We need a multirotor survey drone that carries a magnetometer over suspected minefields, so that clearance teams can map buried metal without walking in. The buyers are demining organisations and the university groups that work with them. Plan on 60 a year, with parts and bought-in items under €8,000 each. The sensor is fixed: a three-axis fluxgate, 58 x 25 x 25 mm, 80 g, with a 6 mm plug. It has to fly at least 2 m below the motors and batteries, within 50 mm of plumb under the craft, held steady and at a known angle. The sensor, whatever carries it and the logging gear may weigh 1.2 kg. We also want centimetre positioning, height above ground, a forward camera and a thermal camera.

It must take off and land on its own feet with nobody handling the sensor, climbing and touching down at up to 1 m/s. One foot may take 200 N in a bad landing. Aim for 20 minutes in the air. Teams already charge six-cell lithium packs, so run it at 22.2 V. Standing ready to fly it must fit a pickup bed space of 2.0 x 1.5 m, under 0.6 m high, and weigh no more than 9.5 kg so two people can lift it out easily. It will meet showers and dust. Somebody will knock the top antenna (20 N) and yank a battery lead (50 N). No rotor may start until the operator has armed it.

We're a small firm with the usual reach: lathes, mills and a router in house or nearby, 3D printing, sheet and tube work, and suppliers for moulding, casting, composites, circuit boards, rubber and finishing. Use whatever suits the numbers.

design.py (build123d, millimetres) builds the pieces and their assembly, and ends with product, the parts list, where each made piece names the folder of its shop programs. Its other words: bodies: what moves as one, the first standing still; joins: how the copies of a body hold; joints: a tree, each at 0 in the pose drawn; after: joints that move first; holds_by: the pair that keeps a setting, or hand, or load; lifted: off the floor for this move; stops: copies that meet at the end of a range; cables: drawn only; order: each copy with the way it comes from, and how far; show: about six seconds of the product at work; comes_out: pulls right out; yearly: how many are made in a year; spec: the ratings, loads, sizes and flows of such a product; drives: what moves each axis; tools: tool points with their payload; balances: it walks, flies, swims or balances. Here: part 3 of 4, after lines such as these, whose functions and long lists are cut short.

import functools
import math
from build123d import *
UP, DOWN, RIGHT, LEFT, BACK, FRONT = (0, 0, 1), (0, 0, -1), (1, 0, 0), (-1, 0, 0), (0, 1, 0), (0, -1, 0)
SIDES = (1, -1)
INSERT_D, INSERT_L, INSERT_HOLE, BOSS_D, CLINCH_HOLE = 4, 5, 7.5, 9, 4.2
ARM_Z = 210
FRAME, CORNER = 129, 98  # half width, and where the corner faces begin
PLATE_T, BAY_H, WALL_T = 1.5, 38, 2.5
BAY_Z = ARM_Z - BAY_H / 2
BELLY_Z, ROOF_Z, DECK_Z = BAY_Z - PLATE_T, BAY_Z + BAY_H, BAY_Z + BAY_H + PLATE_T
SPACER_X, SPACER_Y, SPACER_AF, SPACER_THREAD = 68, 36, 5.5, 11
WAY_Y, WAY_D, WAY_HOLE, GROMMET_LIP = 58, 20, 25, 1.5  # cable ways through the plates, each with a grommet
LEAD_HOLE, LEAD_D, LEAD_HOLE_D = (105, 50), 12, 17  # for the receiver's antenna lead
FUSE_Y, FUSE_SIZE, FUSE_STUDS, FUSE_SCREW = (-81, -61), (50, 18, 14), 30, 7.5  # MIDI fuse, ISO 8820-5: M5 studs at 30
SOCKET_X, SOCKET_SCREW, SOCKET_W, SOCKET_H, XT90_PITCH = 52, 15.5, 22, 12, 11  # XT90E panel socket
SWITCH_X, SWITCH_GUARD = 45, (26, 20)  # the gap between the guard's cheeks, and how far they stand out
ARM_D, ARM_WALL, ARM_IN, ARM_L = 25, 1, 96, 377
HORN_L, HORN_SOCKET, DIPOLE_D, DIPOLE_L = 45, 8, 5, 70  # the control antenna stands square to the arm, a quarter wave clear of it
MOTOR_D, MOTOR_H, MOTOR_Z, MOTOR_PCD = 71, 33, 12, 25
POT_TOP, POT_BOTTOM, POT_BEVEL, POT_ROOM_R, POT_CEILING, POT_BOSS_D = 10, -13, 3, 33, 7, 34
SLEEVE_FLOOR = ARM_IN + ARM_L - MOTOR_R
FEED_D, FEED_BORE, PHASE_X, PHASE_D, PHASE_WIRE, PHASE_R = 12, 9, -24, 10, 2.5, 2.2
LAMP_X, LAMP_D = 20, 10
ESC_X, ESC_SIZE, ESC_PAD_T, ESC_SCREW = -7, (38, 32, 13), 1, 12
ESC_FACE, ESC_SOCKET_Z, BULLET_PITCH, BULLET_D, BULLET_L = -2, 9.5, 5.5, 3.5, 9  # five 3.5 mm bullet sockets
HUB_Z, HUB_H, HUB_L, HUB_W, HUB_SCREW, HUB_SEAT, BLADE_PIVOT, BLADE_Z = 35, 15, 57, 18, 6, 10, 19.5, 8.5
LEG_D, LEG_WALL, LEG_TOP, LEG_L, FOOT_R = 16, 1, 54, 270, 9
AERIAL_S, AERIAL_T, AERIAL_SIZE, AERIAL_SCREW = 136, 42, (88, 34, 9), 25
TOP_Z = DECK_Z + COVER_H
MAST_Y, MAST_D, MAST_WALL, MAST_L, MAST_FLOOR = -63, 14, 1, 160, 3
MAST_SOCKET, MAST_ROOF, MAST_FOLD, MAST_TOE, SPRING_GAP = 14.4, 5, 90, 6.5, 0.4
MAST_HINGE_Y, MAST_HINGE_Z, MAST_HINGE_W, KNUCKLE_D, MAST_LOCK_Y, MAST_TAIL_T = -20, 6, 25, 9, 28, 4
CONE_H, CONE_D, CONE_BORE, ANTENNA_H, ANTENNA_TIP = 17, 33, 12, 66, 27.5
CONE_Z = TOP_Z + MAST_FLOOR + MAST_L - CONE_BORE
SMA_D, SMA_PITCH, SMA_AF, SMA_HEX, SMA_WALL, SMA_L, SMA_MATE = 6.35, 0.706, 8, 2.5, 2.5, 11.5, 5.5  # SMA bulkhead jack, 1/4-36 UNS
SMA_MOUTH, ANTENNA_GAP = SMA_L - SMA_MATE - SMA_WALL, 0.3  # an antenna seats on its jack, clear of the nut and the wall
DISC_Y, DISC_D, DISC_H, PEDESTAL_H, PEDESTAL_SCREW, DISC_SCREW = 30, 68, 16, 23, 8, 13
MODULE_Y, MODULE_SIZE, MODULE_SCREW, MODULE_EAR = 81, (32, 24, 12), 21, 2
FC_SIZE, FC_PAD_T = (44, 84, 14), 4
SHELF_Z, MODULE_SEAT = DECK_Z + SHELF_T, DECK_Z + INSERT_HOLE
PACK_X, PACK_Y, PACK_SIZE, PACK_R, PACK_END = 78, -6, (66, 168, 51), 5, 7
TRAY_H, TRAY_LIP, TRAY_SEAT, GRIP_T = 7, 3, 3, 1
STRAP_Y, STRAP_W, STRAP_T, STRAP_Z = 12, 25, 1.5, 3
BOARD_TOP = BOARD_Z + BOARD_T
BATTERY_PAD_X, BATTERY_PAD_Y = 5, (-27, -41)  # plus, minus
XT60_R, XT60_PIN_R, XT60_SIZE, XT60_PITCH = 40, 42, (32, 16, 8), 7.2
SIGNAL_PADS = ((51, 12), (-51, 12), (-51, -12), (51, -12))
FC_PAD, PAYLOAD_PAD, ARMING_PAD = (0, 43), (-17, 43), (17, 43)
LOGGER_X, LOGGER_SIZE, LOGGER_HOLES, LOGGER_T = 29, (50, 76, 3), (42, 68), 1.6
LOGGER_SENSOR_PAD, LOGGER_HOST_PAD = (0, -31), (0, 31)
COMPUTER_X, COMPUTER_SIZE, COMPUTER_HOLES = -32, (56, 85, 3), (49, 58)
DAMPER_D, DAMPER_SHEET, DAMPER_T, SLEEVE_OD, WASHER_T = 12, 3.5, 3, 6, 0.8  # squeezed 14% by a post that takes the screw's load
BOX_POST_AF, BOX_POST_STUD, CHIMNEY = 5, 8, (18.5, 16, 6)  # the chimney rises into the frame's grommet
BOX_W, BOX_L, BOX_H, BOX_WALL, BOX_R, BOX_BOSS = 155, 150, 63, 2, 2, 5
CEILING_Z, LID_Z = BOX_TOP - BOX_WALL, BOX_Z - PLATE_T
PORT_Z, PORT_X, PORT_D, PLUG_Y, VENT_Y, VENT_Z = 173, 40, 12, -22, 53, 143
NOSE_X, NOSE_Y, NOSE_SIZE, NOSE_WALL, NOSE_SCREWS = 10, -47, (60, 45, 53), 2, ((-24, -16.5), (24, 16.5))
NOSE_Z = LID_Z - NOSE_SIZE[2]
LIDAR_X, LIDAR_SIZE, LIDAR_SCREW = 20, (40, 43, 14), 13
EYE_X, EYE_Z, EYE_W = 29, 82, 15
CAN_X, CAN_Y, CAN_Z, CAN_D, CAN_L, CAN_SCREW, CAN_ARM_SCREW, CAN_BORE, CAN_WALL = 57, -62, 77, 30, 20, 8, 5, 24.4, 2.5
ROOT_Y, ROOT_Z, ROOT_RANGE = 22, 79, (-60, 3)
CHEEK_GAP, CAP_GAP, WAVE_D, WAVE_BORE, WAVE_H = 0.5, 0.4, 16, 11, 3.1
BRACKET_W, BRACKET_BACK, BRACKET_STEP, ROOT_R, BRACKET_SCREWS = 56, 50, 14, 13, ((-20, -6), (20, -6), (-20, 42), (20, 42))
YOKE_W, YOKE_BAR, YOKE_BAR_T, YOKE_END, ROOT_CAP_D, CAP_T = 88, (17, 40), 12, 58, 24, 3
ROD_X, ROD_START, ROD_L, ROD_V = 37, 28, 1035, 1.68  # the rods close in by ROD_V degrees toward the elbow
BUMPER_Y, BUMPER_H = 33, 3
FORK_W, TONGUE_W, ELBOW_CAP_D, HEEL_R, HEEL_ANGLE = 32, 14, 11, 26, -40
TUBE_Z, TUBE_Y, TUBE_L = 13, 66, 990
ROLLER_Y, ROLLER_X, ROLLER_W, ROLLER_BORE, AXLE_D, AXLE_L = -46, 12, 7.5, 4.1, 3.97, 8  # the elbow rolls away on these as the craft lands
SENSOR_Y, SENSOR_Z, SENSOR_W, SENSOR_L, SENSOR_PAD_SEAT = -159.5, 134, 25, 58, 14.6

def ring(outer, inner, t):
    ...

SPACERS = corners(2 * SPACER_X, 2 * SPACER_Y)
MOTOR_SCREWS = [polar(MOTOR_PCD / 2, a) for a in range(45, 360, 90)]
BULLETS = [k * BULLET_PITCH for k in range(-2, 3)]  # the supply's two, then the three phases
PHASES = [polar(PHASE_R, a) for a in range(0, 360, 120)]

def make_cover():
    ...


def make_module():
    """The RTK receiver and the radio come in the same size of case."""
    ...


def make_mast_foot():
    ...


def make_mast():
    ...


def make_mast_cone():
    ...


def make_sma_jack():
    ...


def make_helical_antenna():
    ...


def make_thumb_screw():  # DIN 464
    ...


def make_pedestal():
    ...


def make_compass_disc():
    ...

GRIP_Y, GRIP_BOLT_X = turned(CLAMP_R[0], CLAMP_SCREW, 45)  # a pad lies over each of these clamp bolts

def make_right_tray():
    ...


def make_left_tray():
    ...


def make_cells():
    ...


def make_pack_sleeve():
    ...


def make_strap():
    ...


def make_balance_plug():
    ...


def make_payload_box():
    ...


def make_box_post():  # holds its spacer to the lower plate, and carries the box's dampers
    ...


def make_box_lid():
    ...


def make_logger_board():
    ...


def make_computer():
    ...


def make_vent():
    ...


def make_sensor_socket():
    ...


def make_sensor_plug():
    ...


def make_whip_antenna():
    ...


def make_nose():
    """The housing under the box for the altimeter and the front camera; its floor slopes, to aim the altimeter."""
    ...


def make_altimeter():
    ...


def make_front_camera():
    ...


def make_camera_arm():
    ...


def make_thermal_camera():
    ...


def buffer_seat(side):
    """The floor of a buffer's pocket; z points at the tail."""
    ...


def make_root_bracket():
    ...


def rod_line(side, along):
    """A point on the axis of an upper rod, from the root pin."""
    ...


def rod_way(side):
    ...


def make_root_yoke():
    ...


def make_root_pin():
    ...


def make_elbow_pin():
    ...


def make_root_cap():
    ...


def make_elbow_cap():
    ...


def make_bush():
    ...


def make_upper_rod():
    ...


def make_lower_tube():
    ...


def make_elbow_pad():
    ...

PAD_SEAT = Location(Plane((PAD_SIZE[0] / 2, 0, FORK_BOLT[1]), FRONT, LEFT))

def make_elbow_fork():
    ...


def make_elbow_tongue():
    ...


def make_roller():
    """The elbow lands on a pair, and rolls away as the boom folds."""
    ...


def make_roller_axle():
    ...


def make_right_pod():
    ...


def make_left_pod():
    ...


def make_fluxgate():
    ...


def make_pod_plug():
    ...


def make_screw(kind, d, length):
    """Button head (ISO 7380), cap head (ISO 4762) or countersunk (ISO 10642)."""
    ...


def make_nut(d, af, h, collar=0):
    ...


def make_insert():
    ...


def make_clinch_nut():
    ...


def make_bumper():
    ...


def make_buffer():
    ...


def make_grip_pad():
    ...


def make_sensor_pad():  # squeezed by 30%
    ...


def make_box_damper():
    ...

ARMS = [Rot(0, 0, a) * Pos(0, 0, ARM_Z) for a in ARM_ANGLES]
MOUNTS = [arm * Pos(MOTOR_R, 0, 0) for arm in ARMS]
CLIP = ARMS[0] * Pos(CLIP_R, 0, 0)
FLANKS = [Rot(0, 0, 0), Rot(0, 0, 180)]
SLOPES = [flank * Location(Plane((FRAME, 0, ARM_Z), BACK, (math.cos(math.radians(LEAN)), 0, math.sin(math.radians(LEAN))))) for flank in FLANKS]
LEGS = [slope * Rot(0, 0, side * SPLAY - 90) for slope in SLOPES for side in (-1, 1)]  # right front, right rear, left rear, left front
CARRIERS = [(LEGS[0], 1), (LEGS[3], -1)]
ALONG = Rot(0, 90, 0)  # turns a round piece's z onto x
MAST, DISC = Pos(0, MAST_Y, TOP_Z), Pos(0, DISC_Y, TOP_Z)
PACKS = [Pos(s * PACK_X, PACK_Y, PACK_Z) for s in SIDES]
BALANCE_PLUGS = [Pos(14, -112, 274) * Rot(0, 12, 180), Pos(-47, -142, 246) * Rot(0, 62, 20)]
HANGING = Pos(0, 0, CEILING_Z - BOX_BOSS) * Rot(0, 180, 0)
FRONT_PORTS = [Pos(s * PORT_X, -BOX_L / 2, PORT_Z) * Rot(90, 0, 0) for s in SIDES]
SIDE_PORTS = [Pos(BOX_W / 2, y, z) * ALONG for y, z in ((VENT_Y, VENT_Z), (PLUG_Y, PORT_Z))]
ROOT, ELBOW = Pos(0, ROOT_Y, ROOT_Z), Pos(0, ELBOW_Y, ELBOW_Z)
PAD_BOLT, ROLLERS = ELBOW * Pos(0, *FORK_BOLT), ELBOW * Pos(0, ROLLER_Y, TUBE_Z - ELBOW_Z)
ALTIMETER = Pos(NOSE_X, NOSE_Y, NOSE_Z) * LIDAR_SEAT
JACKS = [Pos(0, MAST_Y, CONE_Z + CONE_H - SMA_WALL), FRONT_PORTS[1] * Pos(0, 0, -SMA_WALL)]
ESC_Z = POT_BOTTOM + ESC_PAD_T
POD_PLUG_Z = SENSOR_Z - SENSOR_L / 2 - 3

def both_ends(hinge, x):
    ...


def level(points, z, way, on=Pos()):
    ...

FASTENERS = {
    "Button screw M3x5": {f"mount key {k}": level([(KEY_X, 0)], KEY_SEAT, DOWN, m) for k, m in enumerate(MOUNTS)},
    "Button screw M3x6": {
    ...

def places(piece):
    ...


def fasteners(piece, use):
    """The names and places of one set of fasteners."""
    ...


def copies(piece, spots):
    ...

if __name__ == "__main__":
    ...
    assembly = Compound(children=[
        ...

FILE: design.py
        Pos(0, -MODULE_Y, MODULE_SEAT) * make_module(),  # RTK receiver-1
        Pos(0, MODULE_Y, MODULE_SEAT) * make_module(),  # Radio-1
        Pos(0, 0, DECK_Z) * make_cover(),  # Cover-1
        MAST * make_mast_foot(),  # Mast foot-1
        MAST * Pos(0, MAST_LOCK_Y, MAST_TAIL_T + SPRING_GAP) * make_thumb_screw(),  # Thumb screw-1
        MAST * Pos(0, MAST_LOCK_Y, MAST_TAIL_T) * ring(8, 3.2, SPRING_GAP),  # Disc spring-1
        MAST * Pos(0, 0, MAST_FLOOR) * Rot(0, -90, 0) * make_mast(),  # Mast-1
        Pos(0, MAST_Y, CONE_Z) * make_mast_cone(),  # Mast cone-1
        *copies(make_sma_jack(), JACKS),  # SMA jack
        *copies(make_nut(SMA_D, SMA_AF, SMA_HEX), [jack * Pos(0, 0, SMA_WALL) for jack in JACKS]),  # SMA nut
        Pos(0, MAST_Y, CONE_Z + CONE_H + ANTENNA_GAP) * make_helical_antenna(),  # RTK antenna-1
        DISC * make_pedestal(),  # Pedestal-1
        DISC * Pos(0, 0, PEDESTAL_H) * make_compass_disc(),  # Compass disc-1
        Pos(0, 0, DECK_Z) * make_right_tray(),  # Right battery tray-1
        Pos(0, 0, DECK_Z) * make_left_tray(),  # Left battery tray-1
        *copies(make_grip_pad(), [flank * Pos(PACK_X, s * GRIP_Y, DECK_Z + TRAY_H) for flank in FLANKS for s in SIDES]),  # Grip pad
        *copies(make_cells(), PACKS),  # Battery cells
        *copies(make_pack_sleeve(), PACKS),  # Battery sleeve
        *copies(make_strap(), [Pos(s * PACK_X, STRAP_Y, DECK_Z) * flank for s, flank in zip(SIDES, FLANKS)]),  # Strap
        *copies(make_balance_plug(), BALANCE_PLUGS),  # Balance plug
        *copies(make_box_damper(), level(SPACERS, BELLY_Z, DOWN) + level(SPACERS, CEILING_Z - DAMPER_T, UP)),  # Box damper
        *copies(make_box_post(), level(SPACERS, BELLY_Z, DOWN)),  # Box post
        *copies(ring(9, 3.2, WASHER_T), level(SPACERS, CEILING_Z - DAMPER_T, DOWN)),  # Box washer
        make_payload_box(),  # Payload box-1
        Pos(0, 0, LID_Z) * make_box_lid(),  # Box lid-1
        Pos(LOGGER_X, 0, 0) * HANGING * make_logger_board(),  # Acquisition board-1
        Pos(COMPUTER_X, 0, 0) * HANGING * make_computer(),  # Mission computer-1
        *copies(make_vent(), [FRONT_PORTS[0], SIDE_PORTS[0]]),  # Vent
        SIDE_PORTS[1] * make_sensor_socket(),  # Sensor socket-1
        SIDE_PORTS[1] * Pos(0, 0, 3) * make_sensor_plug(),  # Sensor plug-1
        FRONT_PORTS[1] * Pos(0, 0, SMA_MOUTH) * make_whip_antenna(),  # Data antenna-1
        Pos(NOSE_X, NOSE_Y, NOSE_Z) * make_nose(),  # Altimeter housing-1
        ALTIMETER * make_altimeter(),  # Laser altimeter-1
        Pos(EYE_X, NOSE_Y - NOSE_SIZE[1] / 2 + NOSE_WALL, EYE_Z) * Rot(90, 0, 0) * make_front_camera(),  # Front camera-1
        Pos(CAN_X, CAN_Y, CAN_Z) * make_camera_arm(),  # Camera arm-1
        Pos(CAN_X, CAN_Y + CAN_L / 2 - CAN_WALL, CAN_Z) * Rot(90, 0, 0) * make_thermal_camera(),  # Thermal camera-1
        ROOT * make_root_bracket(),  # Root bracket-1
        ROOT * Rot(ROOT_RANGE[1], 0, 0) * Pos(0, BUMPER_Y, YOKE_BAR_T / 2 + BUMPER_H) * make_bumper(),  # Bumper-1
        *copies(make_buffer(), [ROOT * buffer_seat(s) for s in SIDES]),  # Buffer
        *copies(make_bush(), both_ends(ROOT, BRACKET_W / 2) + both_ends(ELBOW, TONGUE_W / 2)),  # Bush
        *copies(ring(WAVE_D, WAVE_BORE, WAVE_H), [hinge * Pos(-w / 2 - CAP_GAP, 0, 0) * ALONG for hinge, w in ((ROOT, YOKE_W), (ELBOW, FORK_W))]),  # Wave washer
        ROOT * make_root_yoke(),  # Root yoke-1
        ROOT * Pos(-YOKE_W / 2 - CAP_GAP, 0, 0) * ALONG * make_root_pin(),  # Root pin-1
        *copies(make_root_cap(), both_ends(ROOT, YOKE_W / 2 + CAP_GAP) + both_ends(ELBOW, FORK_W / 2 + CAP_GAP)[1:]),  # Root cap

        *copies(make_upper_rod(), [ROOT * Location(Plane(rod_line(s, 0), rod_way(s), rod_way(s).cross(Vector(UP)))) for s in SIDES]),  # Upper rod
        ELBOW * make_elbow_fork(),  # Elbow fork-1
        ELBOW * PAD_SEAT * make_elbow_pad(),  # Elbow pad-1
        ELBOW * Pos(-FORK_W / 2 - CAP_GAP, 0, 0) * ALONG * make_elbow_pin(),  # Elbow pin-1
        both_ends(ELBOW, FORK_W / 2 + CAP_GAP)[0] * make_elbow_cap(),  # Elbow cap-1
        ELBOW * make_elbow_tongue(),  # Elbow tongue-1
        *copies(make_roller(), both_ends(ROLLERS, ROLLER_X + (AXLE_L - ROLLER_W) / 2)),  # Roller
        *copies(make_roller_axle(), both_ends(ROLLERS, ROLLER_X)),  # Roller axle
        Location(Plane((0, TUBE_Y, TUBE_Z), BACK, RIGHT)) * make_lower_tube(),  # Lower tube-1
        make_right_pod(),  # Right pod shell-1
        make_left_pod(),  # Left pod shell-1
        Pos(0, SENSOR_Y, SENSOR_Z) * make_fluxgate(),  # Fluxgate-1
        Pos(0, SENSOR_Y, POD_PLUG_Z) * make_pod_plug(),  # Pod plug-1
        *copies(make_sensor_pad(), [Location(Plane((s * SENSOR_PAD_SEAT, SENSOR_Y, SENSOR_Z), UP, (-s, 0, 0))) for s in SIDES]),  # Sensor pad
        *copies(make_screw("button", 3, 5), places("Button screw M3x5")),  # Button screw M3x5
        *copies(make_screw("button", 3, 6), places("Button screw M3x6")),  # Button screw M3x6
        *copies(make_screw("button", 3, 8), places("Button screw M3x8")),  # Button screw M3x8
        *copies(make_screw("button", 3, 8), places("Black screw M3x8")),  # Black screw M3x8
        *copies(make_screw("button", 3, 10), places("Button screw M3x10")),  # Button screw M3x10
        *copies(make_screw("button", 3, 12), places("Button screw M3x12")),  # Button screw M3x12
        *copies(make_screw("button", 3, 16), places("Button screw M3x16")),  # Button screw M3x16
        *copies(make_screw("button", 3, 25), places("Button screw M3x25")),  # Button screw M3x25
        *copies(make_screw("button", 3, 30), places("Button screw M3x30")),  # Button screw M3x30
        *copies(make_screw("cap", 3, 12), places("Cap screw M3x12")),  # Cap screw M3x12
        *copies(make_screw("cap", 3, 16), places("Cap screw M3x16")),  # Cap screw M3x16
        *copies(make_screw("button", 4, 10), places("Button screw M4x10")),  # Button screw M4x10
        *copies(make_screw("sunk", 3, 10), places("Cap fixing M3x10")),  # Cap fixing M3x10
        *copies(make_screw("cap", 3, 10), places("Brass screw M3x10")),  # Brass screw M3x10
        *copies(make_screw("cap", 3, 35), places("Rod bolt M3x35")),  # Rod bolt M3x35
        *copies(make_nut(3, 5.5, 2.4, 1.6), places("Lock nut M3")),  # Lock nut M3
        *copies(make_nut(3, 5.5, 2.4, 1.6), places("Boom nut M3")),  # Boom nut M3
        *copies(make_nut(PORT_D, 18, 6), places("Panel nut M12")),  # Panel nut M12
        *copies(make_clinch_nut(), places("Clinch nut M3")),  # Clinch nut M3
        *copies(make_insert(), places("Insert M3")),  # Insert M3
    ])


# ---- The product ----

def made(name, material, finish, **more):
    return {name: {"folder": name.lower().replace(" ", "_"), "material": material, "finish": finish, **more}}


def bought(name, what, finish, material=None, grams=None, **more):
    return {name: {"bought": what, "finish": finish, **({"material": material} if material else {}), **({"grams": grams} if grams else {}), **more}}


def thread(d, pitch, start, end, male=False):
    return {"male": male, "d": d, "pitch": pitch, "from": list(start), "to": list(end)}


def tapped(points, z0, z1, d=3, pitch=0.5):
    return [thread(d, pitch, (x, y, z0), (x, y, z1)) for x, y in points]


def each(piece, *numbers):
    return [f"{piece}-{n}" for n in numbers]


def unit(v):
    return [round(c, 6) for c in Vector(v).normalized()]


def way_of(place, way=UP):
    return unit((place * Pos(*way)).position - place.position)


def put(names, way=UP, travel=40):
    return {"put": [names] if isinstance(names, str) else list(names), "from": unit(way), "travel": travel}


def first(*names):
    return {"put": list(names)}


def group(name, *steps):
    return {"group": name, "steps": list(steps)}


def fit(piece, use, travel=12):
    """Steps that put in one set of fasteners, each along its own axis."""
    ways = {}
    for name, place in fasteners(piece, use).items():
        ways.setdefault(tuple(way_of(place)), []).append(name)
    length = int(piece.rpartition("x")[2]) if "x" in piece[-4:] else 0
    return [put(names, way, travel + length) for way, names in ways.items()]


SHEET = "aluminium 7075-T6"
CARBON, CARBON_TUBE = "carbon fibre", "roll-wrapped carbon-fibre tube, 0 and 45 degree plies, cut to length"
ALU, BLACK, GREY, PALE, CARBON_BLACK, ANODISED = "aluminium 6061-T6", "#1d1e22 plastic", "#8b8f96 plastic", "#b9bcc2 plastic", "#26282c plastic", "#202226 anodised"
MOTOR = "outrunner motor 6210, 210 rpm/V, 24 slots 28 poles, 24 V 900 W"
PACK = "lithium-polymer battery 6S 22.2 V 10 Ah 25C, with balance lead"
MOTOR_FIXED, MOTOR_TURNING = ("Motor base", "Motor stator", "Motor winding"), ("Motor rotor", "Motor bell")
ROTOR_NAMES = ("rear right rotor", "rear left rotor", "front left rotor", "front right rotor")
ROLLER_NAMES = ("right roller", "left roller")
PROPELLERS = [f"Propeller {'CW' if k % 2 else 'CCW'}-{k // 2 + 1}" for k in range(4)]

pieces = {
    **made("Lower plate", SHEET, ANODISED), **made("Upper plate", SHEET, ANODISED), **made("Leg plate", SHEET, ANODISED), **made("Box lid", SHEET, ANODISED),
    **bought("Leg", f"{CARBON_TUBE} and drilled, 16 x 1 x {LEG_L}", CARBON_BLACK, CARBON, 19.7), **bought("Mast", f"{CARBON_TUBE}, 14 x 1 x {MAST_L}", CARBON_BLACK, CARBON, 10.1),
    **bought("Upper rod", f"{CARBON_TUBE}, 12 x 1 x {ROD_L}", CARBON_BLACK, CARBON, 55.4), **bought("Lower tube", f"{CARBON_TUBE}, 12 x 1 x {TUBE_L}", CARBON_BLACK, CARBON, 53),
    **made("Arm", ALU, "aluminium"), **made("Lower clamp", ALU, ANODISED), **made("Upper clamp", ALU, ANODISED), **made("Leg hanger", ALU, ANODISED),
    **made("Motor mount", ALU, ANODISED), **made("Mount lid", "aluminium 5052-H32", ANODISED), **made("Root cap", ALU, "#4a4d52 anodised"), **made("Elbow cap", ALU, ANODISED),
    **made("Root pin", "titanium grade 2", "titanium"), **made("Elbow pin", "titanium grade 2", "titanium"), **made("Bush", "acetal (POM)", "white plastic"),
    **{k: v for name in ("Front wall", "Rear wall", "Side panel", "Arm clip", "Leg plug", "Avionics shelf", "Right battery tray", "Left battery tray", "Altimeter housing", "Camera arm",
                         "Root bracket", "Root yoke", "Elbow fork", "Elbow tongue", "Roller") for k, v in made(name, "PA12", BLACK).items()},
    **{k: v for name in ("Cover", "Mast foot", "Mast cone", "Pedestal", "Payload box", "Right antenna carrier", "Left antenna carrier", "Right pod shell", "Left pod shell")
       for k, v in made(name, "PA12", GREY).items()},
    **made("Corner cover", "PA12", PALE),
    **made("Grip pad", "rubber EPDM", "black rubber"), **made("Elbow pad", "rubber EPDM", "black rubber"), **made("Box damper", "silicone", "#a02820 plastic"), **made("Damping pad", "foam", "dark grey foam"), **made("Sensor pad", "foam", "dark grey foam"),
    **made("Power board", "FR4", "green"), **made("Acquisition board", "FR4", "green"),
    **bought("Motor base", MOTOR, "aluminium", ALU, 32, threads=tapped(MOTOR_SCREWS, 0, 6.5, 4, 0.7)), **bought("Motor stator", MOTOR, "dark grey paint", "electrical steel M270-35A", 80),
    **bought("Motor winding", MOTOR, "copper", "copper", 42), **bought("Motor bearing outer", MOTOR, "steel", "bearing steel 100Cr6", 2.5), **bought("Motor bearing inner", MOTOR, "steel", "bearing steel 100Cr6", 1.5),
    **bought("Motor rotor", MOTOR, "#15181f paint", "mild steel S235", 62), **bought("Motor bell", MOTOR, "aluminium", ALU, 30, threads=tapped([(s * HUB_SCREW, 0) for s in SIDES], HUB_Z, HUB_Z - 7.5)),
    **bought("Propeller CCW", "carbon propeller 23 x 8, counter-clockwise", CARBON_BLACK, CARBON, 62), **bought("Propeller CW", "carbon propeller 23 x 8, clockwise", CARBON_BLACK, CARBON, 62),
    **bought("Speed controller", "brushless speed controller 6S 60 A, potted, with bullet sockets and a telemetry wire", "#22303a plastic", "FR4", 26,
             threads=tapped([(0, s * ESC_SCREW) for s in SIDES], -ESC_PAD_T, 5.5 - ESC_PAD_T)),
    **bought("Bullet plug", "insulated bullet plug 3.5 mm, 40 A", "#b02a24 plastic", "brass C360", 1),
    **bought("Feed bush", "flanged rubber cable sleeve 9 x 12 x 15", "black rubber", "rubber EPDM", 1), **bought("Phase grommet", "three-hole rubber sealing plug for a 10 mm hole", "black rubber", "rubber EPDM", 0.7),
    **bought("Heat pad", "self-adhesive thermal pad 1 mm", "light blue plastic", "silicone", 1.5), **bought("Status lamp", "LED lamp module, blue, 5 V 0.3 W", "#3a62ff plastic", "PC", 1.5),
    **bought("Arm plug", "XT60PW socket with XT60 plug, 60 A", "#e0a428 plastic", "PA6", 8), **bought("Battery socket", "XT90E panel socket, 90 A", BLACK, "PA6", 10),
    **bought("Battery plug", "XT90-S anti-spark plug, 90 A", "#e0a428 plastic", "PA6", 10), **bought("Balance plug", "balance plug 7-pole with grip shell", BLACK, "PA6", 3),
    **bought("Main fuse", "MIDI fuse 70 A 32 V in its holder", BLACK, "PA6", 20, threads=tapped([(s * FUSE_SCREW, 0) for s in SIDES], 0, 6.5)),
    **bought("Large grommet", "rubber grommet 20 x 25 x 1.5", "black rubber", "rubber EPDM", 1.5), **bought("Small grommet", "rubber grommet 12 x 17 x 1.5", "black rubber", "rubber EPDM", 0.8),
    **bought("Arm bush", "rubber tube-end bush for 25 x 1 tube", "black rubber", "rubber EPDM", 1.3),
    **bought("Spacer", "hexagon standoff M3 x 38, female-female", ANODISED, ALU, 2.3, threads=tapped([(0, 0)], 0, SPACER_THREAD) + tapped([(0, 0)], BAY_H, BAY_H - SPACER_THREAD)),
    **bought("Box post", "hexagon standoff M3 x 8, male-female", "stainless steel", "stainless steel 303", 1.5, threads=[thread(3, 0.5, (0, 0, 0), (0, 0, -BOX_POST_STUD), True), *tapped([(0, 0)], 8, 2)]),
    **bought("Box washer", "wide washer ISO 7093, 9 x 3.2 x 0.8", "stainless steel", "stainless steel 304", 0.35),
    **bought("Battery cells", PACK, BLACK, "lithium-polymer cells", 1230), **bought("Battery sleeve", PACK, "#b4b7bc plastic", "PVC", 30),
    **bought("Strap", "hook-and-loop strap 25 x 300", "black fabric", "fabric", 8, flexible=True), **bought("Lead tag", "wrap-round cable tag 7 x 70", "white plastic", "PET", 0.3, flexible=True),
    **bought("Arming switch", "sealed changeover toggle switch M6x0.75, on-off-(on), locking lever, gold contacts, 20 V 0.4 W", "steel", "PA6", 5, threads=[thread(6, 0.75, (0, 0, 0), (0, 0, 8), True)]), **bought("Switch nut", "ISO4035 M6x0.75", "stainless steel"),
    **bought("Flight controller", "flight controller with damped IMU and barometer, 5 V 3 W", "#d8701c plastic", "ABS", 72),
    **bought("RTK receiver", "RTK GNSS receiver, 5 V 1 W", BLACK, "ABS", 20), **bought("Radio", "telemetry radio 868 MHz with 2.4 GHz control receiver, 5 V 2 W", BLACK, "ABS", 20),
    **bought("RTK antenna", "helical GNSS antenna L1/L2, SMA", "#2c3036 plastic", "ASA", 24, threads=tapped([(0, 0)], SMA_MOUTH - ANTENNA_GAP, SMA_MOUTH - ANTENNA_GAP + SMA_MATE, SMA_D, SMA_PITCH)),
    **bought("Data antenna", "hinged whip antenna 2.4 GHz, SMA", BLACK, "TPE", 14, threads=tapped([(0, 0)], 0, SMA_MATE, SMA_D, SMA_PITCH)),
    **bought("SMA jack", "SMA bulkhead jack on coaxial lead", "brass", "brass C360", 3, threads=[thread(SMA_D, SMA_PITCH, (0, 0, 0), (0, 0, SMA_L), True)]),
    **bought("SMA nut", "SMA bulkhead nut 1/4-36 with lock washer", "brass", "brass C360", 0.5, threads=tapped([(0, 0)], 0, SMA_HEX, SMA_D, SMA_PITCH)),
    **bought("Compass disc", "GNSS and compass module 68 mm, 5 V 1 W", "#25272b plastic", "ASA", 48, threads=tapped([(s * DISC_SCREW, 0) for s in SIDES], 0, 6.5)),
    **bought("Blade antenna", "flat dipole antenna 868 MHz", "#2c3036 plastic", "ASA", 16, threads=tapped([(s * AERIAL_SCREW, 0) for s in SIDES], 0, 6)),
    **bought("Receiver antenna", "sleeve dipole 2.4 GHz on coaxial lead", BLACK, "TPE", 3),
    **bought("Thumb screw", "knurled thumb screw DIN 464 M3x10", "aluminium", ALU, 2.5, threads=[thread(3, 0.5, (0, 0, 0), (0, 0, -10), True)]),
    **bought("Disc spring", "disc spring DIN 2093, 8 x 3.2 x 0.3, free height 0.55, 90 N at 0.4", "stainless steel", "stainless spring steel 301", 0.1),  # takes up the nylon's creep; drawn flat
    **bought("Mission computer", "single-board computer with WiFi and heat sink, 12 V 6 W", "#1f6b3a plastic", "FR4", 62),
    **bought("Vent", "membrane vent M12x1", "#74787e plastic", "PA6", 2, threads=[thread(PORT_D, 1, (0, 0, 0), (0, 0, -9), True)]),
    **bought("Sensor socket", "circular panel socket M12, 8-pole", "chrome", "brass C360", 9, threads=[thread(PORT_D, 1, (0, 0, 0), (0, 0, -11), True), thread(PORT_D, 1, (0, 0, 2), (0, 0, 10), True)]),
    **bought("Sensor plug", "circular locking plug M12, 8-pole", "chrome", "brass C360", 14, threads=[thread(PORT_D, 1, (0, 0, 0), (0, 0, 7))]),
    **bought("Laser altimeter", "laser altimeter 50 m, 0.5 degree beam, 5 V 1 W", BLACK, "ABS", 35, threads=tapped([(s * LIDAR_SCREW, 2) for s in SIDES], 0, -7.5)),
    **bought("Front camera", "camera module, 5 V 0.5 W", "#85878c plastic", "ABS", 5),
    **bought("Thermal camera", "thermal camera core, 5 V 1 W", BLACK, ALU, 18, threads=tapped([(s * CAN_SCREW, 0) for s in SIDES], 0, 7)),
    **bought("Fluxgate", "three-axis fluxgate magnetometer with tilt sensor, 75 uT at 35 uT/V about its 2.5 V zero, 5 V 0.2 W", BLACK, "acetal (POM)", 80),
    **bought("Pod plug", "miniature push-pull plug, 8-pole, non-magnetic", BLACK, "PA6", 1),
    **bought("Foot", "rubber tube-end foot for 16 x 1 tube", "black rubber", "rubber EPDM", 6), **bought("Bumper", "FOOT 10x3", "black rubber"),
    **bought("Buffer", "rubber buffer 12 x 15, 60 Shore A", "black rubber", "rubber EPDM", 2),
    **bought("Cable tie", "cable tie 3.6 x 100", BLACK, "PA6", 0.4, flexible=True), **bought("Foot loop", "cable tie with eye 3 x 100", BLACK, "PA6", 0.4, flexible=True),
    **bought("Board sleeve", "spacer sleeve 6 x 3.2 x 6", "aluminium", ALU, 0.3), **bought("Clinch nut M3", "CLINCH M3", "stainless steel"),  # the hardened grade, for hard sheet
    **{k: v for name in FASTENERS if name.startswith("Button") for k, v in bought(name, "ISO7380 " + name.split()[-1], "stainless steel").items()},
    **bought("Black screw M3x8", "ISO7380 M3x8", "blackened steel", "stainless steel 304"),
    **bought("Cap screw M3x12", "ISO4762 M3x12", "blackened steel", "stainless steel 304"), **bought("Cap screw M3x16", "ISO4762 M3x16", "blackened steel", "stainless steel 304"),
    # There is no steel in the boom, whose field the sensor would read.
    **bought("Brass screw M3x10", "ISO4762 M3x10", "brass", "brass CW617N"),
    **bought("Roller axle", "shoulder screw 4 x 8, M3", "titanium", "titanium grade 2", 1.1, threads=[thread(3, 0.5, (0, 0, 0), (0, 0, -INSERT_L), True)]),
    **{k: v for name, what in (("Cap fixing M3x10", "ISO10642 M3x10"), ("Rod bolt M3x35", "ISO4762 M3x35"), ("Boom nut M3", "ISO10511 M3"))
       for k, v in bought(name, what, "titanium", "titanium grade 2").items()},
    **bought("Wave washer", "crest-to-crest wave spring 16 x 11, 7 turns of 2.4 x 0.35, free height 5.2, 42 N/mm", "bronze", "beryllium copper C17200", 2.1),
    **bought("Lock nut M3", "ISO10511 M3", "stainless steel"), **bought("Panel nut M12", "ISO4035 M12x1", "nylon", "PA6", 1.2), **bought("Insert M3", "INSERT M3x5", "brass"),
}

bodies = {
    "frame": ["Lower plate-1"],
    **{name: [f"{piece}-{k + 1}" for piece in MOTOR_TURNING] + each("Motor bearing inner", 2 * k + 1, 2 * k + 2) + [PROPELLERS[k], *fasteners("Cap screw M3x16", f"propeller {k}")] for k, name in enumerate(ROTOR_NAMES)},
    "upper link": ["Root yoke-1", "Root pin-1", "Elbow fork-1", "Elbow pad-1", "Elbow pin-1", *each("Root cap", 1, 2, 3), "Elbow cap-1", *each("Upper rod", 1, 2), *each("Wave washer", 1, 2),
                   *each("Cap fixing M3x10", 1, 2, 3, 4), "Rod bolt M3x35-1", "Boom nut M3-1"],
    "lower link": ["Elbow tongue-1", "Lower tube-1", "Right pod shell-1", "Left pod shell-1", "Fluxgate-1", *each("Sensor pad", 1, 2), *each("Bush", 3, 4), "Pod plug-1", *each("Roller axle", 1, 2),
                   *fasteners("Brass screw M3x10", "pod"), *fasteners("Insert M3", "pod"), *fasteners("Insert M3", "tongue")],
    **{name: [f"Roller-{k + 1}"] for k, name in enumerate(ROLLER_NAMES)},
    "mast": ["Mast foot-1", "Mast-1", "Mast cone-1", "SMA jack-1", "SMA nut-1", "RTK antenna-1"],
    "thumb screw": ["Thumb screw-1", "Disc spring-1"],
}

INSERTED = {"sockets": "Front wall", "front wall": "Front wall", "rear wall": "Rear wall", "shelf": "Avionics shelf", "cover": "Cover", "pedestal": "Pedestal", "box": "Payload box",
            "nose": "Altimeter housing", "camera arm": "Camera arm", "bracket": "Root bracket", "pod": "Left pod shell", "tongue": "Elbow tongue"}
joins = [
    *[[name, f"{host}-1", "press"] for use, host in INSERTED.items() for name in fasteners("Insert M3", use)],  # the inserts are melted in on their knurls
    *[[name, f"Side panel-{n}", "press"] for n in (1, 2) for name in fasteners("Insert M3", f"panel {n}")],
    # Only the socket of each arm plug is soldered; the other plugs hold by their spring contacts; the straps close by hook and loop
    *[join for n in (1, 2, 3, 4) for join in (
        [f"Clinch nut M3-{n}", "Upper plate-1", "press"], [f"Motor mount-{n}", f"Arm-{n}", "clamp"], [f"Arm plug-{n}", "Power board-1", "solder"],
        [f"Heat pad-{n}", f"Mount lid-{n}", "glue"], [f"Status lamp-{n}", f"Mount lid-{n}", "glue"], [f"Feed bush-{n}", f"Motor mount-{n}", "press"], [f"Phase grommet-{n}", f"Motor mount-{n}", "press"],
        *[[f"Bullet plug-{5 * n - k}", f"Speed controller-{n}", "press"] for k in range(5)], [f"Leg plug-{n}", f"Leg-{n}", "glue"],
        *[[f"Upper clamp-{k}", f"Arm-{n}", "clamp"] for k in (2 * n - 1, 2 * n)], [f"Arm bush-{n}", f"Arm-{n}", "press"],
        [f"Foot-{n}", f"Leg-{n}", "press"], [f"Grip pad-{n}", "Right battery tray-1" if n < 3 else "Left battery tray-1", "glue"])],
    *[join for n in (1, 2) for join in (
        [f"Battery plug-{n}", f"Battery socket-{n}", "press"], [f"Strap-{n}", f"Battery sleeve-{n}", "tie"], [f"Strap-{n}", ("Right", "Left")[n - 1] + " battery tray-1", "tie"],
        [f"Bush-{n}", "Root bracket-1", "press"], [f"Bush-{n + 2}", "Elbow tongue-1", "press"], [f"Upper rod-{n}", "Root yoke-1", "glue"], [f"Upper rod-{n}", "Elbow fork-1", "glue"],
        [f"Sensor pad-{n}", ("Right", "Left")[n - 1] + " pod shell-1", "glue"], [f"Foot loop-{n}", f"Leg-{n + 1}", "tie"], [f"Buffer-{n}", "Root bracket-1", "glue"])],
    *[[f"Cable tie-{n}", f"Leg-{leg}", "tie"] for n, leg in ((1, 1), (2, 4), (3, 1))],
    ["Arm clip-1", "Arm-1", "clamp"], ["Receiver antenna-1", "Arm clip-1", "glue"], ["Damping pad-1", "Avionics shelf-1", "glue"], ["Flight controller-1", "Damping pad-1", "glue"],
    ["Mast-1", "Mast foot-1", "glue"], ["Mast cone-1", "Mast-1", "glue"], ["Front camera-1", "Altimeter housing-1", "glue"], ["Bumper-1", "Root bracket-1", "glue"],
    ["Lower tube-1", "Elbow tongue-1", "glue"], ["Lower tube-1", "Left pod shell-1", "glue"], ["Pod plug-1", "Fluxgate-1", "press"],
]


def arm_steps(k):
    n, out = k + 1, way_of(ARMS[k], RIGHT)
    inward = -Vector(out)
    motor = [f"{piece}-{n}" for piece in MOTOR_FIXED + MOTOR_TURNING] + each("Motor bearing outer", 2 * n - 1, 2 * n) + each("Motor bearing inner", 2 * n - 1, 2 * n)
    clip = [put("Arm clip-1", inward, 180), *fit("Button screw M3x16", "clip"), *fit("Lock nut M3", "clip"), put("Receiver antenna-1", way_of(CLIP, BACK), 15)] if k == 0 else []
    return [
        group(f"controller {n}", first(f"Mount lid-{n}"), put(f"Heat pad-{n}"), put(f"Speed controller-{n}"), *fit("Button screw M3x6", f"controller {k}"), put(f"Status lamp-{n}"),
              put(each("Bullet plug", *range(5 * n - 4, 5 * n + 1)), out, 10)),  # plugged with the lid held under its pot, on the leads' loops
        group(f"arm {n}", first(f"Motor mount-{n}"), put(f"Phase grommet-{n}", UP, 10), put(f"Feed bush-{n}", inward, 60), put(motor), *fit("Button screw M4x10", f"motor {k}"),
              put(f"Arm-{n}", inward, 50), *fit("Button screw M3x5", f"mount key {k}"), *fit("Cap screw M3x12", f"sleeve {k}"), *clip, put(f"Corner cover-{n}", inward, 90), put(f"Arm bush-{n}", inward, 10),
              put(f"@controller {n}", DOWN), *fit("Black screw M3x8", f"mount lid {k}")),
        put(f"@arm {n}", UP, 60)]


def leg_steps(k):
    out, legs = way_of(SLOPES[k]), (2 * k + 1, 2 * k + 2)
    carrier = ("Right", "Left")[k] + " antenna carrier-1"
    down = lambda n: way_of(LEGS[n - 1], RIGHT)
    return [
        *[group(f"leg {n}", first(f"Leg-{n}"), put(f"Leg plug-{n}", -Vector(down(n)), 90), put(f"Foot-{n}", down(n), 25)) for n in legs],
        group(f"blade {k + 1}", first(carrier), put(f"Blade antenna-{k + 1}", out), *fit("Button screw M3x8", f"blade {k}")),
        group(f"leg pair {k + 1}", first(f"Leg plate-{2 * k + 1}"), put(each("Leg hanger", *legs), out), *[put(f"@leg {n}", out) for n in legs], put(f"@blade {k + 1}", out),
              put(f"Leg plate-{2 * k + 2}", out), *fit("Button screw M3x25", f"legs {k}"), *fit("Lock nut M3", f"legs {k}")),
        put(f"@leg pair {k + 1}", way_of(FLANKS[k], RIGHT), 60)]


order = [
    first("Lower plate-1"), put(["Large grommet-1", "Small grommet-1"], UP, 10), put(each("Main fuse", 1, 2)), *fit("Button screw M3x6", "fuses"),
    put(each("Lower clamp", *range(1, 9))), *fit("Button screw M3x8", "clamps"), put(each("Box post", 1, 2, 3, 4), DOWN, 15), put(each("Spacer", 1, 2, 3, 4)),
    *fit("Button screw M3x16", "board"), put(each("Board sleeve", 1, 2, 3, 4)),
    group("power board", first("Power board-1"), put(each("Arm plug", 1, 2, 3, 4))), put("@power board"), *fit("Lock nut M3", "board"),
    group("front wall", first("Front wall-1"), *fit("Insert M3", "front wall"), *fit("Insert M3", "sockets"), put(each("Battery socket", 1, 2), FRONT), *fit("Black screw M3x8", "sockets")),
    put("@front wall"), group("rear wall", first("Rear wall-1"), *fit("Insert M3", "rear wall"), put("Arming switch-1", FRONT, 20), put("Switch nut-1", BACK, 20)), put("@rear wall"),
    *[step for n in (1, 2) for step in (group(f"panel {n}", first(f"Side panel-{n}"), *fit("Insert M3", f"panel {n}")), put(f"@panel {n}"))], *fit("Button screw M3x6", "wall feet"),
    *[step for k in range(4) for step in arm_steps(k)], *fit("Button screw M3x10", "arm keys"), put(each("Upper clamp", *range(1, 9))),
    *[step for k in range(2) for step in leg_steps(k)], *fit("Button screw M4x10", "hanger feet"),
    {"put": each("Cable tie", 1, 2, 3) + each("Foot loop", 1, 2), "in_place": "tied"},
    group("deck", first("Upper plate-1"), *fit("Clinch nut M3", "shelf"), put("Large grommet-2", DOWN, 10)),
    put("@deck"), *fit("Button screw M3x30", "clamp bolts"), *fit("Button screw M4x10", "hanger tops"), *fit("Button screw M3x6", "wall tops"),
    group("shelf", first("Avionics shelf-1"), *fit("Insert M3", "shelf"), put("Damping pad-1"), put("Flight controller-1"), put(["RTK receiver-1", "Radio-1"]), *fit("Button screw M3x8", "modules")),
    put("@shelf"), *fit("Button screw M3x6", "shelf"),
    put(["Right battery tray-1", "Left battery tray-1"]), *fit("Button screw M3x12", "trays"), put(each("Grip pad", 1, 2, 3, 4)),
    group("compass", first("Pedestal-1"), *fit("Insert M3", "pedestal"), put("Compass disc-1"), *fit("Button screw M3x8", "disc")),
    group("mast", first("Mast cone-1"), put("SMA jack-1", DOWN), put("SMA nut-1"), put("RTK antenna-1"), put("Mast-1", DOWN), put("Mast foot-1", DOWN)),
    group("cover", first("Cover-1"), *fit("Insert M3", "cover"), put("@compass"), *fit("Button screw M3x6", "pedestal"), put("@mast"),
          *fit("Button screw M3x30", "mast hinge"), *fit("Lock nut M3", "mast hinge"), put("Disc spring-1"), put("Thumb screw-1")),
    put("@cover", UP, 70), *fit("Button screw M3x8", "cover"),
    group("box", first("Payload box-1"), *fit("Insert M3", "box"), put("Vent-1", FRONT), put(["Vent-2", "Sensor socket-1"], RIGHT), *fit("Panel nut M12", "ports"),
          put("SMA jack-2", BACK, 15), put("SMA nut-2", FRONT), put("Data antenna-1", FRONT), put(["Acquisition board-1", "Mission computer-1"], DOWN, 70),
          *fit("Button screw M3x6", "logger"), *fit("Button screw M3x6", "computer")),
    put(each("Box damper", 1, 2, 3, 4), DOWN, 15), put("@box", DOWN, 80), put(each("Box damper", 5, 6, 7, 8), DOWN, 70), put(each("Box washer", 1, 2, 3, 4), DOWN, 70), *fit("Button screw M3x6", "box"),
    group("altimeter", first("Altimeter housing-1"), *fit("Insert M3", "nose"), put("Laser altimeter-1", DOWN), *fit("Button screw M3x8", "altimeter"), put("Front camera-1", BACK, 10)),
    group("camera", first("Camera arm-1"), *fit("Insert M3", "camera arm"), put("Thermal camera-1", FRONT), *fit("Button screw M3x8", "thermal camera")),
    group("bracket", first("Root bracket-1"), *fit("Insert M3", "bracket"), put("Bush-1", RIGHT), put("Bush-2", LEFT), put("Bumper-1", DOWN, 8),
          put(each("Buffer", 1, 2), way_of(buffer_seat(1)), 8)),
    group("lid", first("Box lid-1"), put(["Large grommet-3", "Small grommet-2"], UP, 10), put("@altimeter", DOWN), *fit("Button screw M3x6", "nose"), put("@camera", DOWN), *fit("Button screw M3x6", "camera arm"),
          put("@bracket", DOWN), *fit("Button screw M3x6", "bracket")),
    put("@lid", DOWN), *fit("Button screw M3x6", "lid"), put("Sensor plug-1", RIGHT, 10),
    group("upper link", first("Root yoke-1"), put("Upper rod-1", rod_way(1)), put("Elbow fork-1", rod_way(1), 60), put("Upper rod-2", rod_way(-1), ROD_L + 60),
          put("Elbow pad-1", BACK, 65), *fit("Rod bolt M3x35", "pad"), *fit("Boom nut M3", "pad")),
    put("@upper link", BACK, 80), put("Root pin-1", RIGHT, 95), put("Wave washer-1", LEFT, 10), put("Root cap-1", RIGHT), put("Root cap-2", LEFT), *fit("Cap fixing M3x10", "root"),
    group("right shell", first("Right pod shell-1"), put("Sensor pad-1", LEFT)),
    group("tongue", first("Elbow tongue-1"), put("Bush-3", RIGHT), put("Bush-4", LEFT), *fit("Insert M3", "tongue"), put("Lower tube-1", FRONT, 50),
          *[put(f"{piece}-{n}", way, 15) for piece in ("Roller", "Roller axle") for n, way in ((1, RIGHT), (2, LEFT))]),
    group("sensor", first("Fluxgate-1"), put("Pod plug-1", DOWN, 10)),
    group("lower link", first("Left pod shell-1"), *fit("Insert M3", "pod"), put("Sensor pad-2", RIGHT), put("@sensor", RIGHT), put("@tongue", RIGHT), put("@right shell", RIGHT),
          *fit("Brass screw M3x10", "pod")),
    put("@lower link", DOWN, 200), put("Elbow pin-1", RIGHT), put("Wave washer-2", LEFT, 10), put("Elbow cap-1", RIGHT), put("Root cap-3", LEFT), *fit("Cap fixing M3x10", "elbow"),
    *[step for k in range(4) for step in (put(PROPELLERS[k]), *fit("Cap screw M3x16", f"propeller {k}"))],
    # The packs come last, so that no propeller is fitted to a live craft
    *[put([f"Battery cells-{n}", f"Battery sleeve-{n}"]) for n in (1, 2)], {"put": each("Strap", 1, 2), "in_place": "wound"},
    put(each("Balance plug", 1, 2), FRONT), put(each("Battery plug", 1, 2), FRONT), {"put": each("Lead tag", 1, 2), "in_place": "tied"},
]


def cable(d, colour, *stops, bend=4):
    """A cable through corners, each rounded to so many diameters where there is room. A body's name among the stops moves what follows onto that body."""
    body, spots = "frame", []
    for stop in stops:
        if isinstance(stop, str):
            body = stop
        else:
            spots.append((body, Vector(stop)))
    legs = [b[1] - a[1] for a, b in zip(spots, spots[1:])]
    bends = [0] + [math.tan(math.radians(a.get_angle(b)) / 2) for a, b in zip(legs, legs[1:])] + [0]
    through = [(*spots[0], legs[0])]
    for k in range(1, len(legs)):
        reach = bends[k] * min(bend * d if bends[k] > 0.15 else 20 * d, *(0.96 * legs[j].length / (bends[j] + bends[j + 1] + 1e-9) for j in (k - 1, k)))
        through += [(spots[k][0], spots[k][1] + legs[j].normalized() * s * max(reach, 0.5), legs[j]) for j, s in ((k - 1, -1), (k, 1))]
    through.append((*spots[-1], legs[-1]))
    return {"d": d, "finish": "black rubber" if colour == "black" else f"{colour} plastic", "through": [[b, [round(c, 2) for c in p], unit(way)] for b, p, way in through]}


def slack(before, after):
    """One cable, hanging free between two runs."""
    return {**before, "through": before["through"] + after["through"]}


def on(place, *points):
    return [(place * Pos(*p)).position for p in points]


def rise(pad, z):
    """A lead that leaves the power board straight up."""
    return (*pad, BOARD_TOP), (*pad, z)


def pot_loop(y, lane, z):
    """From a bullet plug round the pot's wall and back to its inner side: slack to lower the lid by 50."""
    tail, level_z = ESC_X + ESC_FACE + BULLET_L, ESC_Z + ESC_SOCKET_Z
    side = math.copysign(1, lane)
    return [(-23, lane - side * 9, z), (-4, lane, z), (17 - abs(y) / 2, lane, z), (23 - abs(y) / 2, y, level_z), (tail, y, level_z)]


def arm_cables(k):
    plug, plug_z, mouth = XT60_R + XT60_SIZE[0], BOARD_TOP + XT60_SIZE[2] / 2 - ARM_Z, -POT_ROOM_R + 7
    return [
        *[cable(3.5, colour, *on(ARMS[k], (plug, s * XT60_PITCH / 2, plug_z), (plug + 7, s * XT60_PITCH / 2, plug_z), (ARM_IN, s * 2, -2.5)),
                *on(MOUNTS[k], (SLEEVE_FLOOR - 10, s * 1.8, -1), (mouth, s * 1.8, -1), *pot_loop(y, -26, z))) for s, colour, y, z in ((1, "red", BULLETS[1], 1.5), (-1, "black", BULLETS[0], -2.5))],
        cable(2, "white", *rise(SIGNAL_PADS[k], ARM_Z + 4), *on(ARMS[k], (ARM_IN - 14, 0, 4), (ARM_IN + 30, 0, 2.3)),
              *on(MOUNTS[k], (mouth + 4, 0, 2.3), (-17, -21, 5), (16, -22, 5), (16, -14, 5), (ESC_X + 15, -14, 3), (ESC_X + 15, -14, ESC_Z + 6))),
        *[cable(PHASE_WIRE, "black", *on(MOUNTS[k], (PHASE_X + x, y, MOTOR_Z + 8), (PHASE_X + x, y, z), *pot_loop(socket, 26, z))) for (x, y), socket, z in zip(PHASES, BULLETS[2:], (2.5, -0.2, -3))],
        cable(1.2, "blue", *on(MOUNTS[k], (ESC_X + ESC_SIZE[0] / 2, -12, ESC_Z + 2), (LAMP_X, -12, ESC_Z + 2), (LAMP_X, -6.5, ESC_Z + 2)))]


def battery_cables(s):
    front, plug = PACK_Y - PACK_SIZE[1] / 2, -FRAME - 24
    loops = {1: (((103, front + 1, 274), (102, -112, 262), (84, -150, 250), (52, -176, 238)), ((98, front + 1, 263), (96, -112, 266), (80, -150, 255), (58, -172, 240))),
             -1: (((-104, front + 1, 262), (-112, -116, 272), (-104, -150, 248), (-52, -178, 226)), ((-100, front + 1, 256), (-104, -116, 260), (-98, -150, 238), (-66, -178, 218)))}[s]
    plus, minus = (s * (SOCKET_X + pin * XT90_PITCH / 2) for pin in (-1, 1))
    fuse, end, stud = FUSE_Y[s < 0], s * FUSE_SIZE[0] / 2, BAY_Z + FUSE_SIZE[2] - 3
    return [
        *[cable(4.5, colour, *loop[:4 if s > 0 else 3], (x, -180 if s > 0 else -186, ARM_Z), (x, plug, ARM_Z), bend=10) for colour, x, loop in zip(("red", "black"), (plus, minus), loops)],
        cable(4.5, "red", (plus, 10 - FRAME, ARM_Z), (plus, -104, ARM_Z), (plus, fuse, stud), (end, fuse, stud)),
        cable(4.5, "red", *rise((-s * BATTERY_PAD_X, BATTERY_PAD_Y[0]), ARM_Z + 14), (-s * 40, -50, ARM_Z + 14), (-s * 42, fuse, stud), (-end, fuse, stud)),
        cable(4.5, "black", *rise((s * BATTERY_PAD_X, BATTERY_PAD_Y[1]), ARM_Z + 4), (s * 50, -52, ARM_Z), (s * 51, -86, ARM_Z), (minus, -100, ARM_Z), (minus, 10 - FRAME, ARM_Z))]


def blade_cable(k):
    (leg, t), s, x = CARRIERS[k], SIDES[k], -4 * k
    start = AERIAL_S - AERIAL_SIZE[0] / 2
    return cable(1.8, "black", (x, RADIO_FACE, MODULE_Z), (x, WAY_Y + 3, MODULE_Z), (x, WAY_Y + 3, ROOF_Z - 5), (s * 50, 0, ROOF_Z - 5), (s * 100, 0, ARM_Z + 2), (s * (FRAME + 3), 0, ARM_Z + 2),
                 *on(SLOPES[k], (0, -24, 0), (0, -83, 0)), *on(leg, (start - 16, t * 54, 12.5), (start, t * 54, 12.5)))


RADIO_FACE, MODULE_Z, FC_Z, FC_END = MODULE_Y - MODULE_SIZE[1] / 2, MODULE_SEAT + 6, SHELF_Z + FC_PAD_T + 7, FC_SIZE[1] / 2
BOARDS_Z, COMPUTER_END = CEILING_Z - BOX_BOSS - LOGGER_T, COMPUTER_SIZE[1] / 2
LOOP_Z = TOP_Z - 18
ROD_AT = lambda along: rod_line(1, along) + Vector(0, ROOT_Y, ROOT_Z)

# Rails
#   22.2 V (25.2 V full): two 6S 10 Ah packs in parallel, each by an XT90 plug, a 70 A fuse and 6 mm2 leads to the power board; 40 A in hover, 109 A at full throttle, 124 A on full packs. The plugs are the isolators.
#     The packs have no cut-off of their own, which would drop the craft: the flight controller reads their voltage and the current through the board's shunts, counts the charge, and flies home. They are charged off the craft.
#   22.2 V to each speed controller (60 A): a 35 A blade fuse, an XT60 plug and a 2.5 mm2 silicone pair inside the arm, 27 to 31 A at full throttle; three 2 mm2 phase leads to its motor; 5 V from it to its status lamp.
#   5 V 2 A, regulator on the power board behind its own 2 A fuse: flight controller, and from it the RTK receiver, compass disc and radio (loom through the upper plate).
#   12 V 2 A, regulator behind another 2 A fuse: mission computer, and from it the altimeter, both cameras and the acquisition board, which makes the fluxgate's 5 V.
# Signals
#   Throttle: flight controller, a gate on the power board, then a three-core lead inside each arm, whose third core brings back the controller's current, speed and temperature.
#   The arming switch sets or clears a latch that works the gate, and springs back from "arm": at "safe", and at power-up, no motor can run; an open contact or lost plug changes nothing. The radio's stop command acts through the flight controller.
#   Fluxgate and its tilt sensor: a shielded cable from a small plug in the pod through lower tube, elbow, right upper rod and root to the locking plug on the box, then to the acquisition board.
#     The pod's tilt, less the craft's, tells how far the boom is off its stops.
#   The motors have no brakes or encoders, and the boom has no drives. Cover and box keep off rain, but are not sealed; bay and motor pots drain.
#   Pairs and looms are drawn as one cable, and the signal plugs at their ends are left out
cables = [
    *[c for s in SIDES for c in battery_cables(s)], *[c for k in range(4) for c in arm_cables(k)], blade_cable(0), blade_cable(1),
    *[cable(d, colour, (52, -89, 270 + dz), (50, -108, 272 + dz), *on(BALANCE_PLUGS[0], (-10, 0, dz), (0, 0, dz))) for d, colour, dz in ((3, "black", 6), (3, "black", 1), (1.6, "red", -6))],
    *[cable(d, colour, (-52 + dz, -89, 272), (-52 + dz, -112, 274), *on(BALANCE_PLUGS[1], (-18, 0, dz), (0, 0, dz))) for d, colour, dz in ((3, "black", 4), (3, "black", 0), (1.6, "red", -6))],
    cable(3.5, "black", *rise(FC_PAD, ARM_Z + 2), (0, WAY_Y - 2, ARM_Z + 14), (0, WAY_Y - 2, FC_Z), (0, FC_END, FC_Z)),
    cable(2, "red", *rise(ARMING_PAD, ARM_Z + 4), (SWITCH_X, 92, ARM_Z), (SWITCH_X, FRAME - WALL_T - 15, ARM_Z)),

    cable(2.5, "black", (0, -RADIO_FACE, MODULE_Z), (0, -62, MODULE_Z), (0, -49, FC_Z), (0, -FC_END, FC_Z)),
    cable(2.5, "black", (12, RADIO_FACE, MODULE_Z), (12, 62, MODULE_Z), (12, 49, FC_Z), (12, FC_END, FC_Z)),
    # The leads from the cover have a loop each, to fold the mast and to lift the cover.
    slack(cable(2.5, "black", "mast", (0, MAST_Y, CONE_Z + CONE_H - SMA_WALL - SMA_HEX - 6), (0, MAST_Y, TOP_Z + 1)),
          cable(2.5, "black", (0, MAST_Y, TOP_Z - 2), (0, MAST_Y, LOOP_Z), (22, -45, LOOP_Z), (0, -26, LOOP_Z), (-22, -45, LOOP_Z - 2), (-10, -MODULE_Y, LOOP_Z - 6), (-10, -MODULE_Y, MODULE_SEAT + MODULE_SIZE[2]))),
    cable(3, "black", (0, DISC_Y, TOP_Z + PEDESTAL_H), (0, DISC_Y, LOOP_Z), (22, 52, LOOP_Z), (0, 74, LOOP_Z - 2), (-22, 52, LOOP_Z - 4), (-7, DISC_Y, LOOP_Z - 6), (-7, DISC_Y, SHELF_Z + FC_PAD_T + FC_SIZE[2])),
    cable(2, "black", (-7, RADIO_FACE, MODULE_Z), (-7, WAY_Y + 2, MODULE_Z), (-7, WAY_Y + 2, ROOF_Z - 9), (30, 46, ROOF_Z - 9), (*LEAD_HOLE, ARM_Z + 4), (*LEAD_HOLE, BELLY_Z - 8),
          *on(CLIP, (-72, -10, -29), (-34, 2, -29), (-18, 19, -10), (0, 22, -11), (0, 24, 0), (0, HORN_L - HORN_SOCKET, 0)), bend=8),
    cable(3, "red", *rise(PAYLOAD_PAD, ARM_Z + 4), (-4, WAY_Y + 2, ARM_Z + 4), (-4, WAY_Y + 2, 160), (COMPUTER_X - 12, WAY_Y + 4, 170), (COMPUTER_X - 12, COMPUTER_END, 170)),
    cable(2.5, "black", (5, FC_END, FC_Z), (5, WAY_Y + 1, FC_Z), (5, WAY_Y + 1, 170), (COMPUTER_X + 12, WAY_Y - 2, 170), (COMPUTER_X + 12, COMPUTER_END, 170)),
    cable(1.8, "black", (-PORT_X, SMA_WALL + SMA_HEX + 6 - BOX_L / 2, PORT_Z), (-PORT_X, -COMPUTER_END, PORT_Z)),
    cable(3, "grey", (LOGGER_X, LOGGER_HOST_PAD[1], BOARDS_Z), (LOGGER_X, LOGGER_HOST_PAD[1], 150), (COMPUTER_X + 12, 33, 150), (COMPUTER_X + 12, 33, BOARDS_Z - 13.4)),
    cable(2.5, "grey", (LOGGER_X, LOGGER_SENSOR_PAD[1], BOARDS_Z), (LOGGER_X, LOGGER_SENSOR_PAD[1], 152), (57, PLUG_Y, 152), (57, PLUG_Y, PORT_Z), (BOX_W / 2 - 11, PLUG_Y, PORT_Z)),
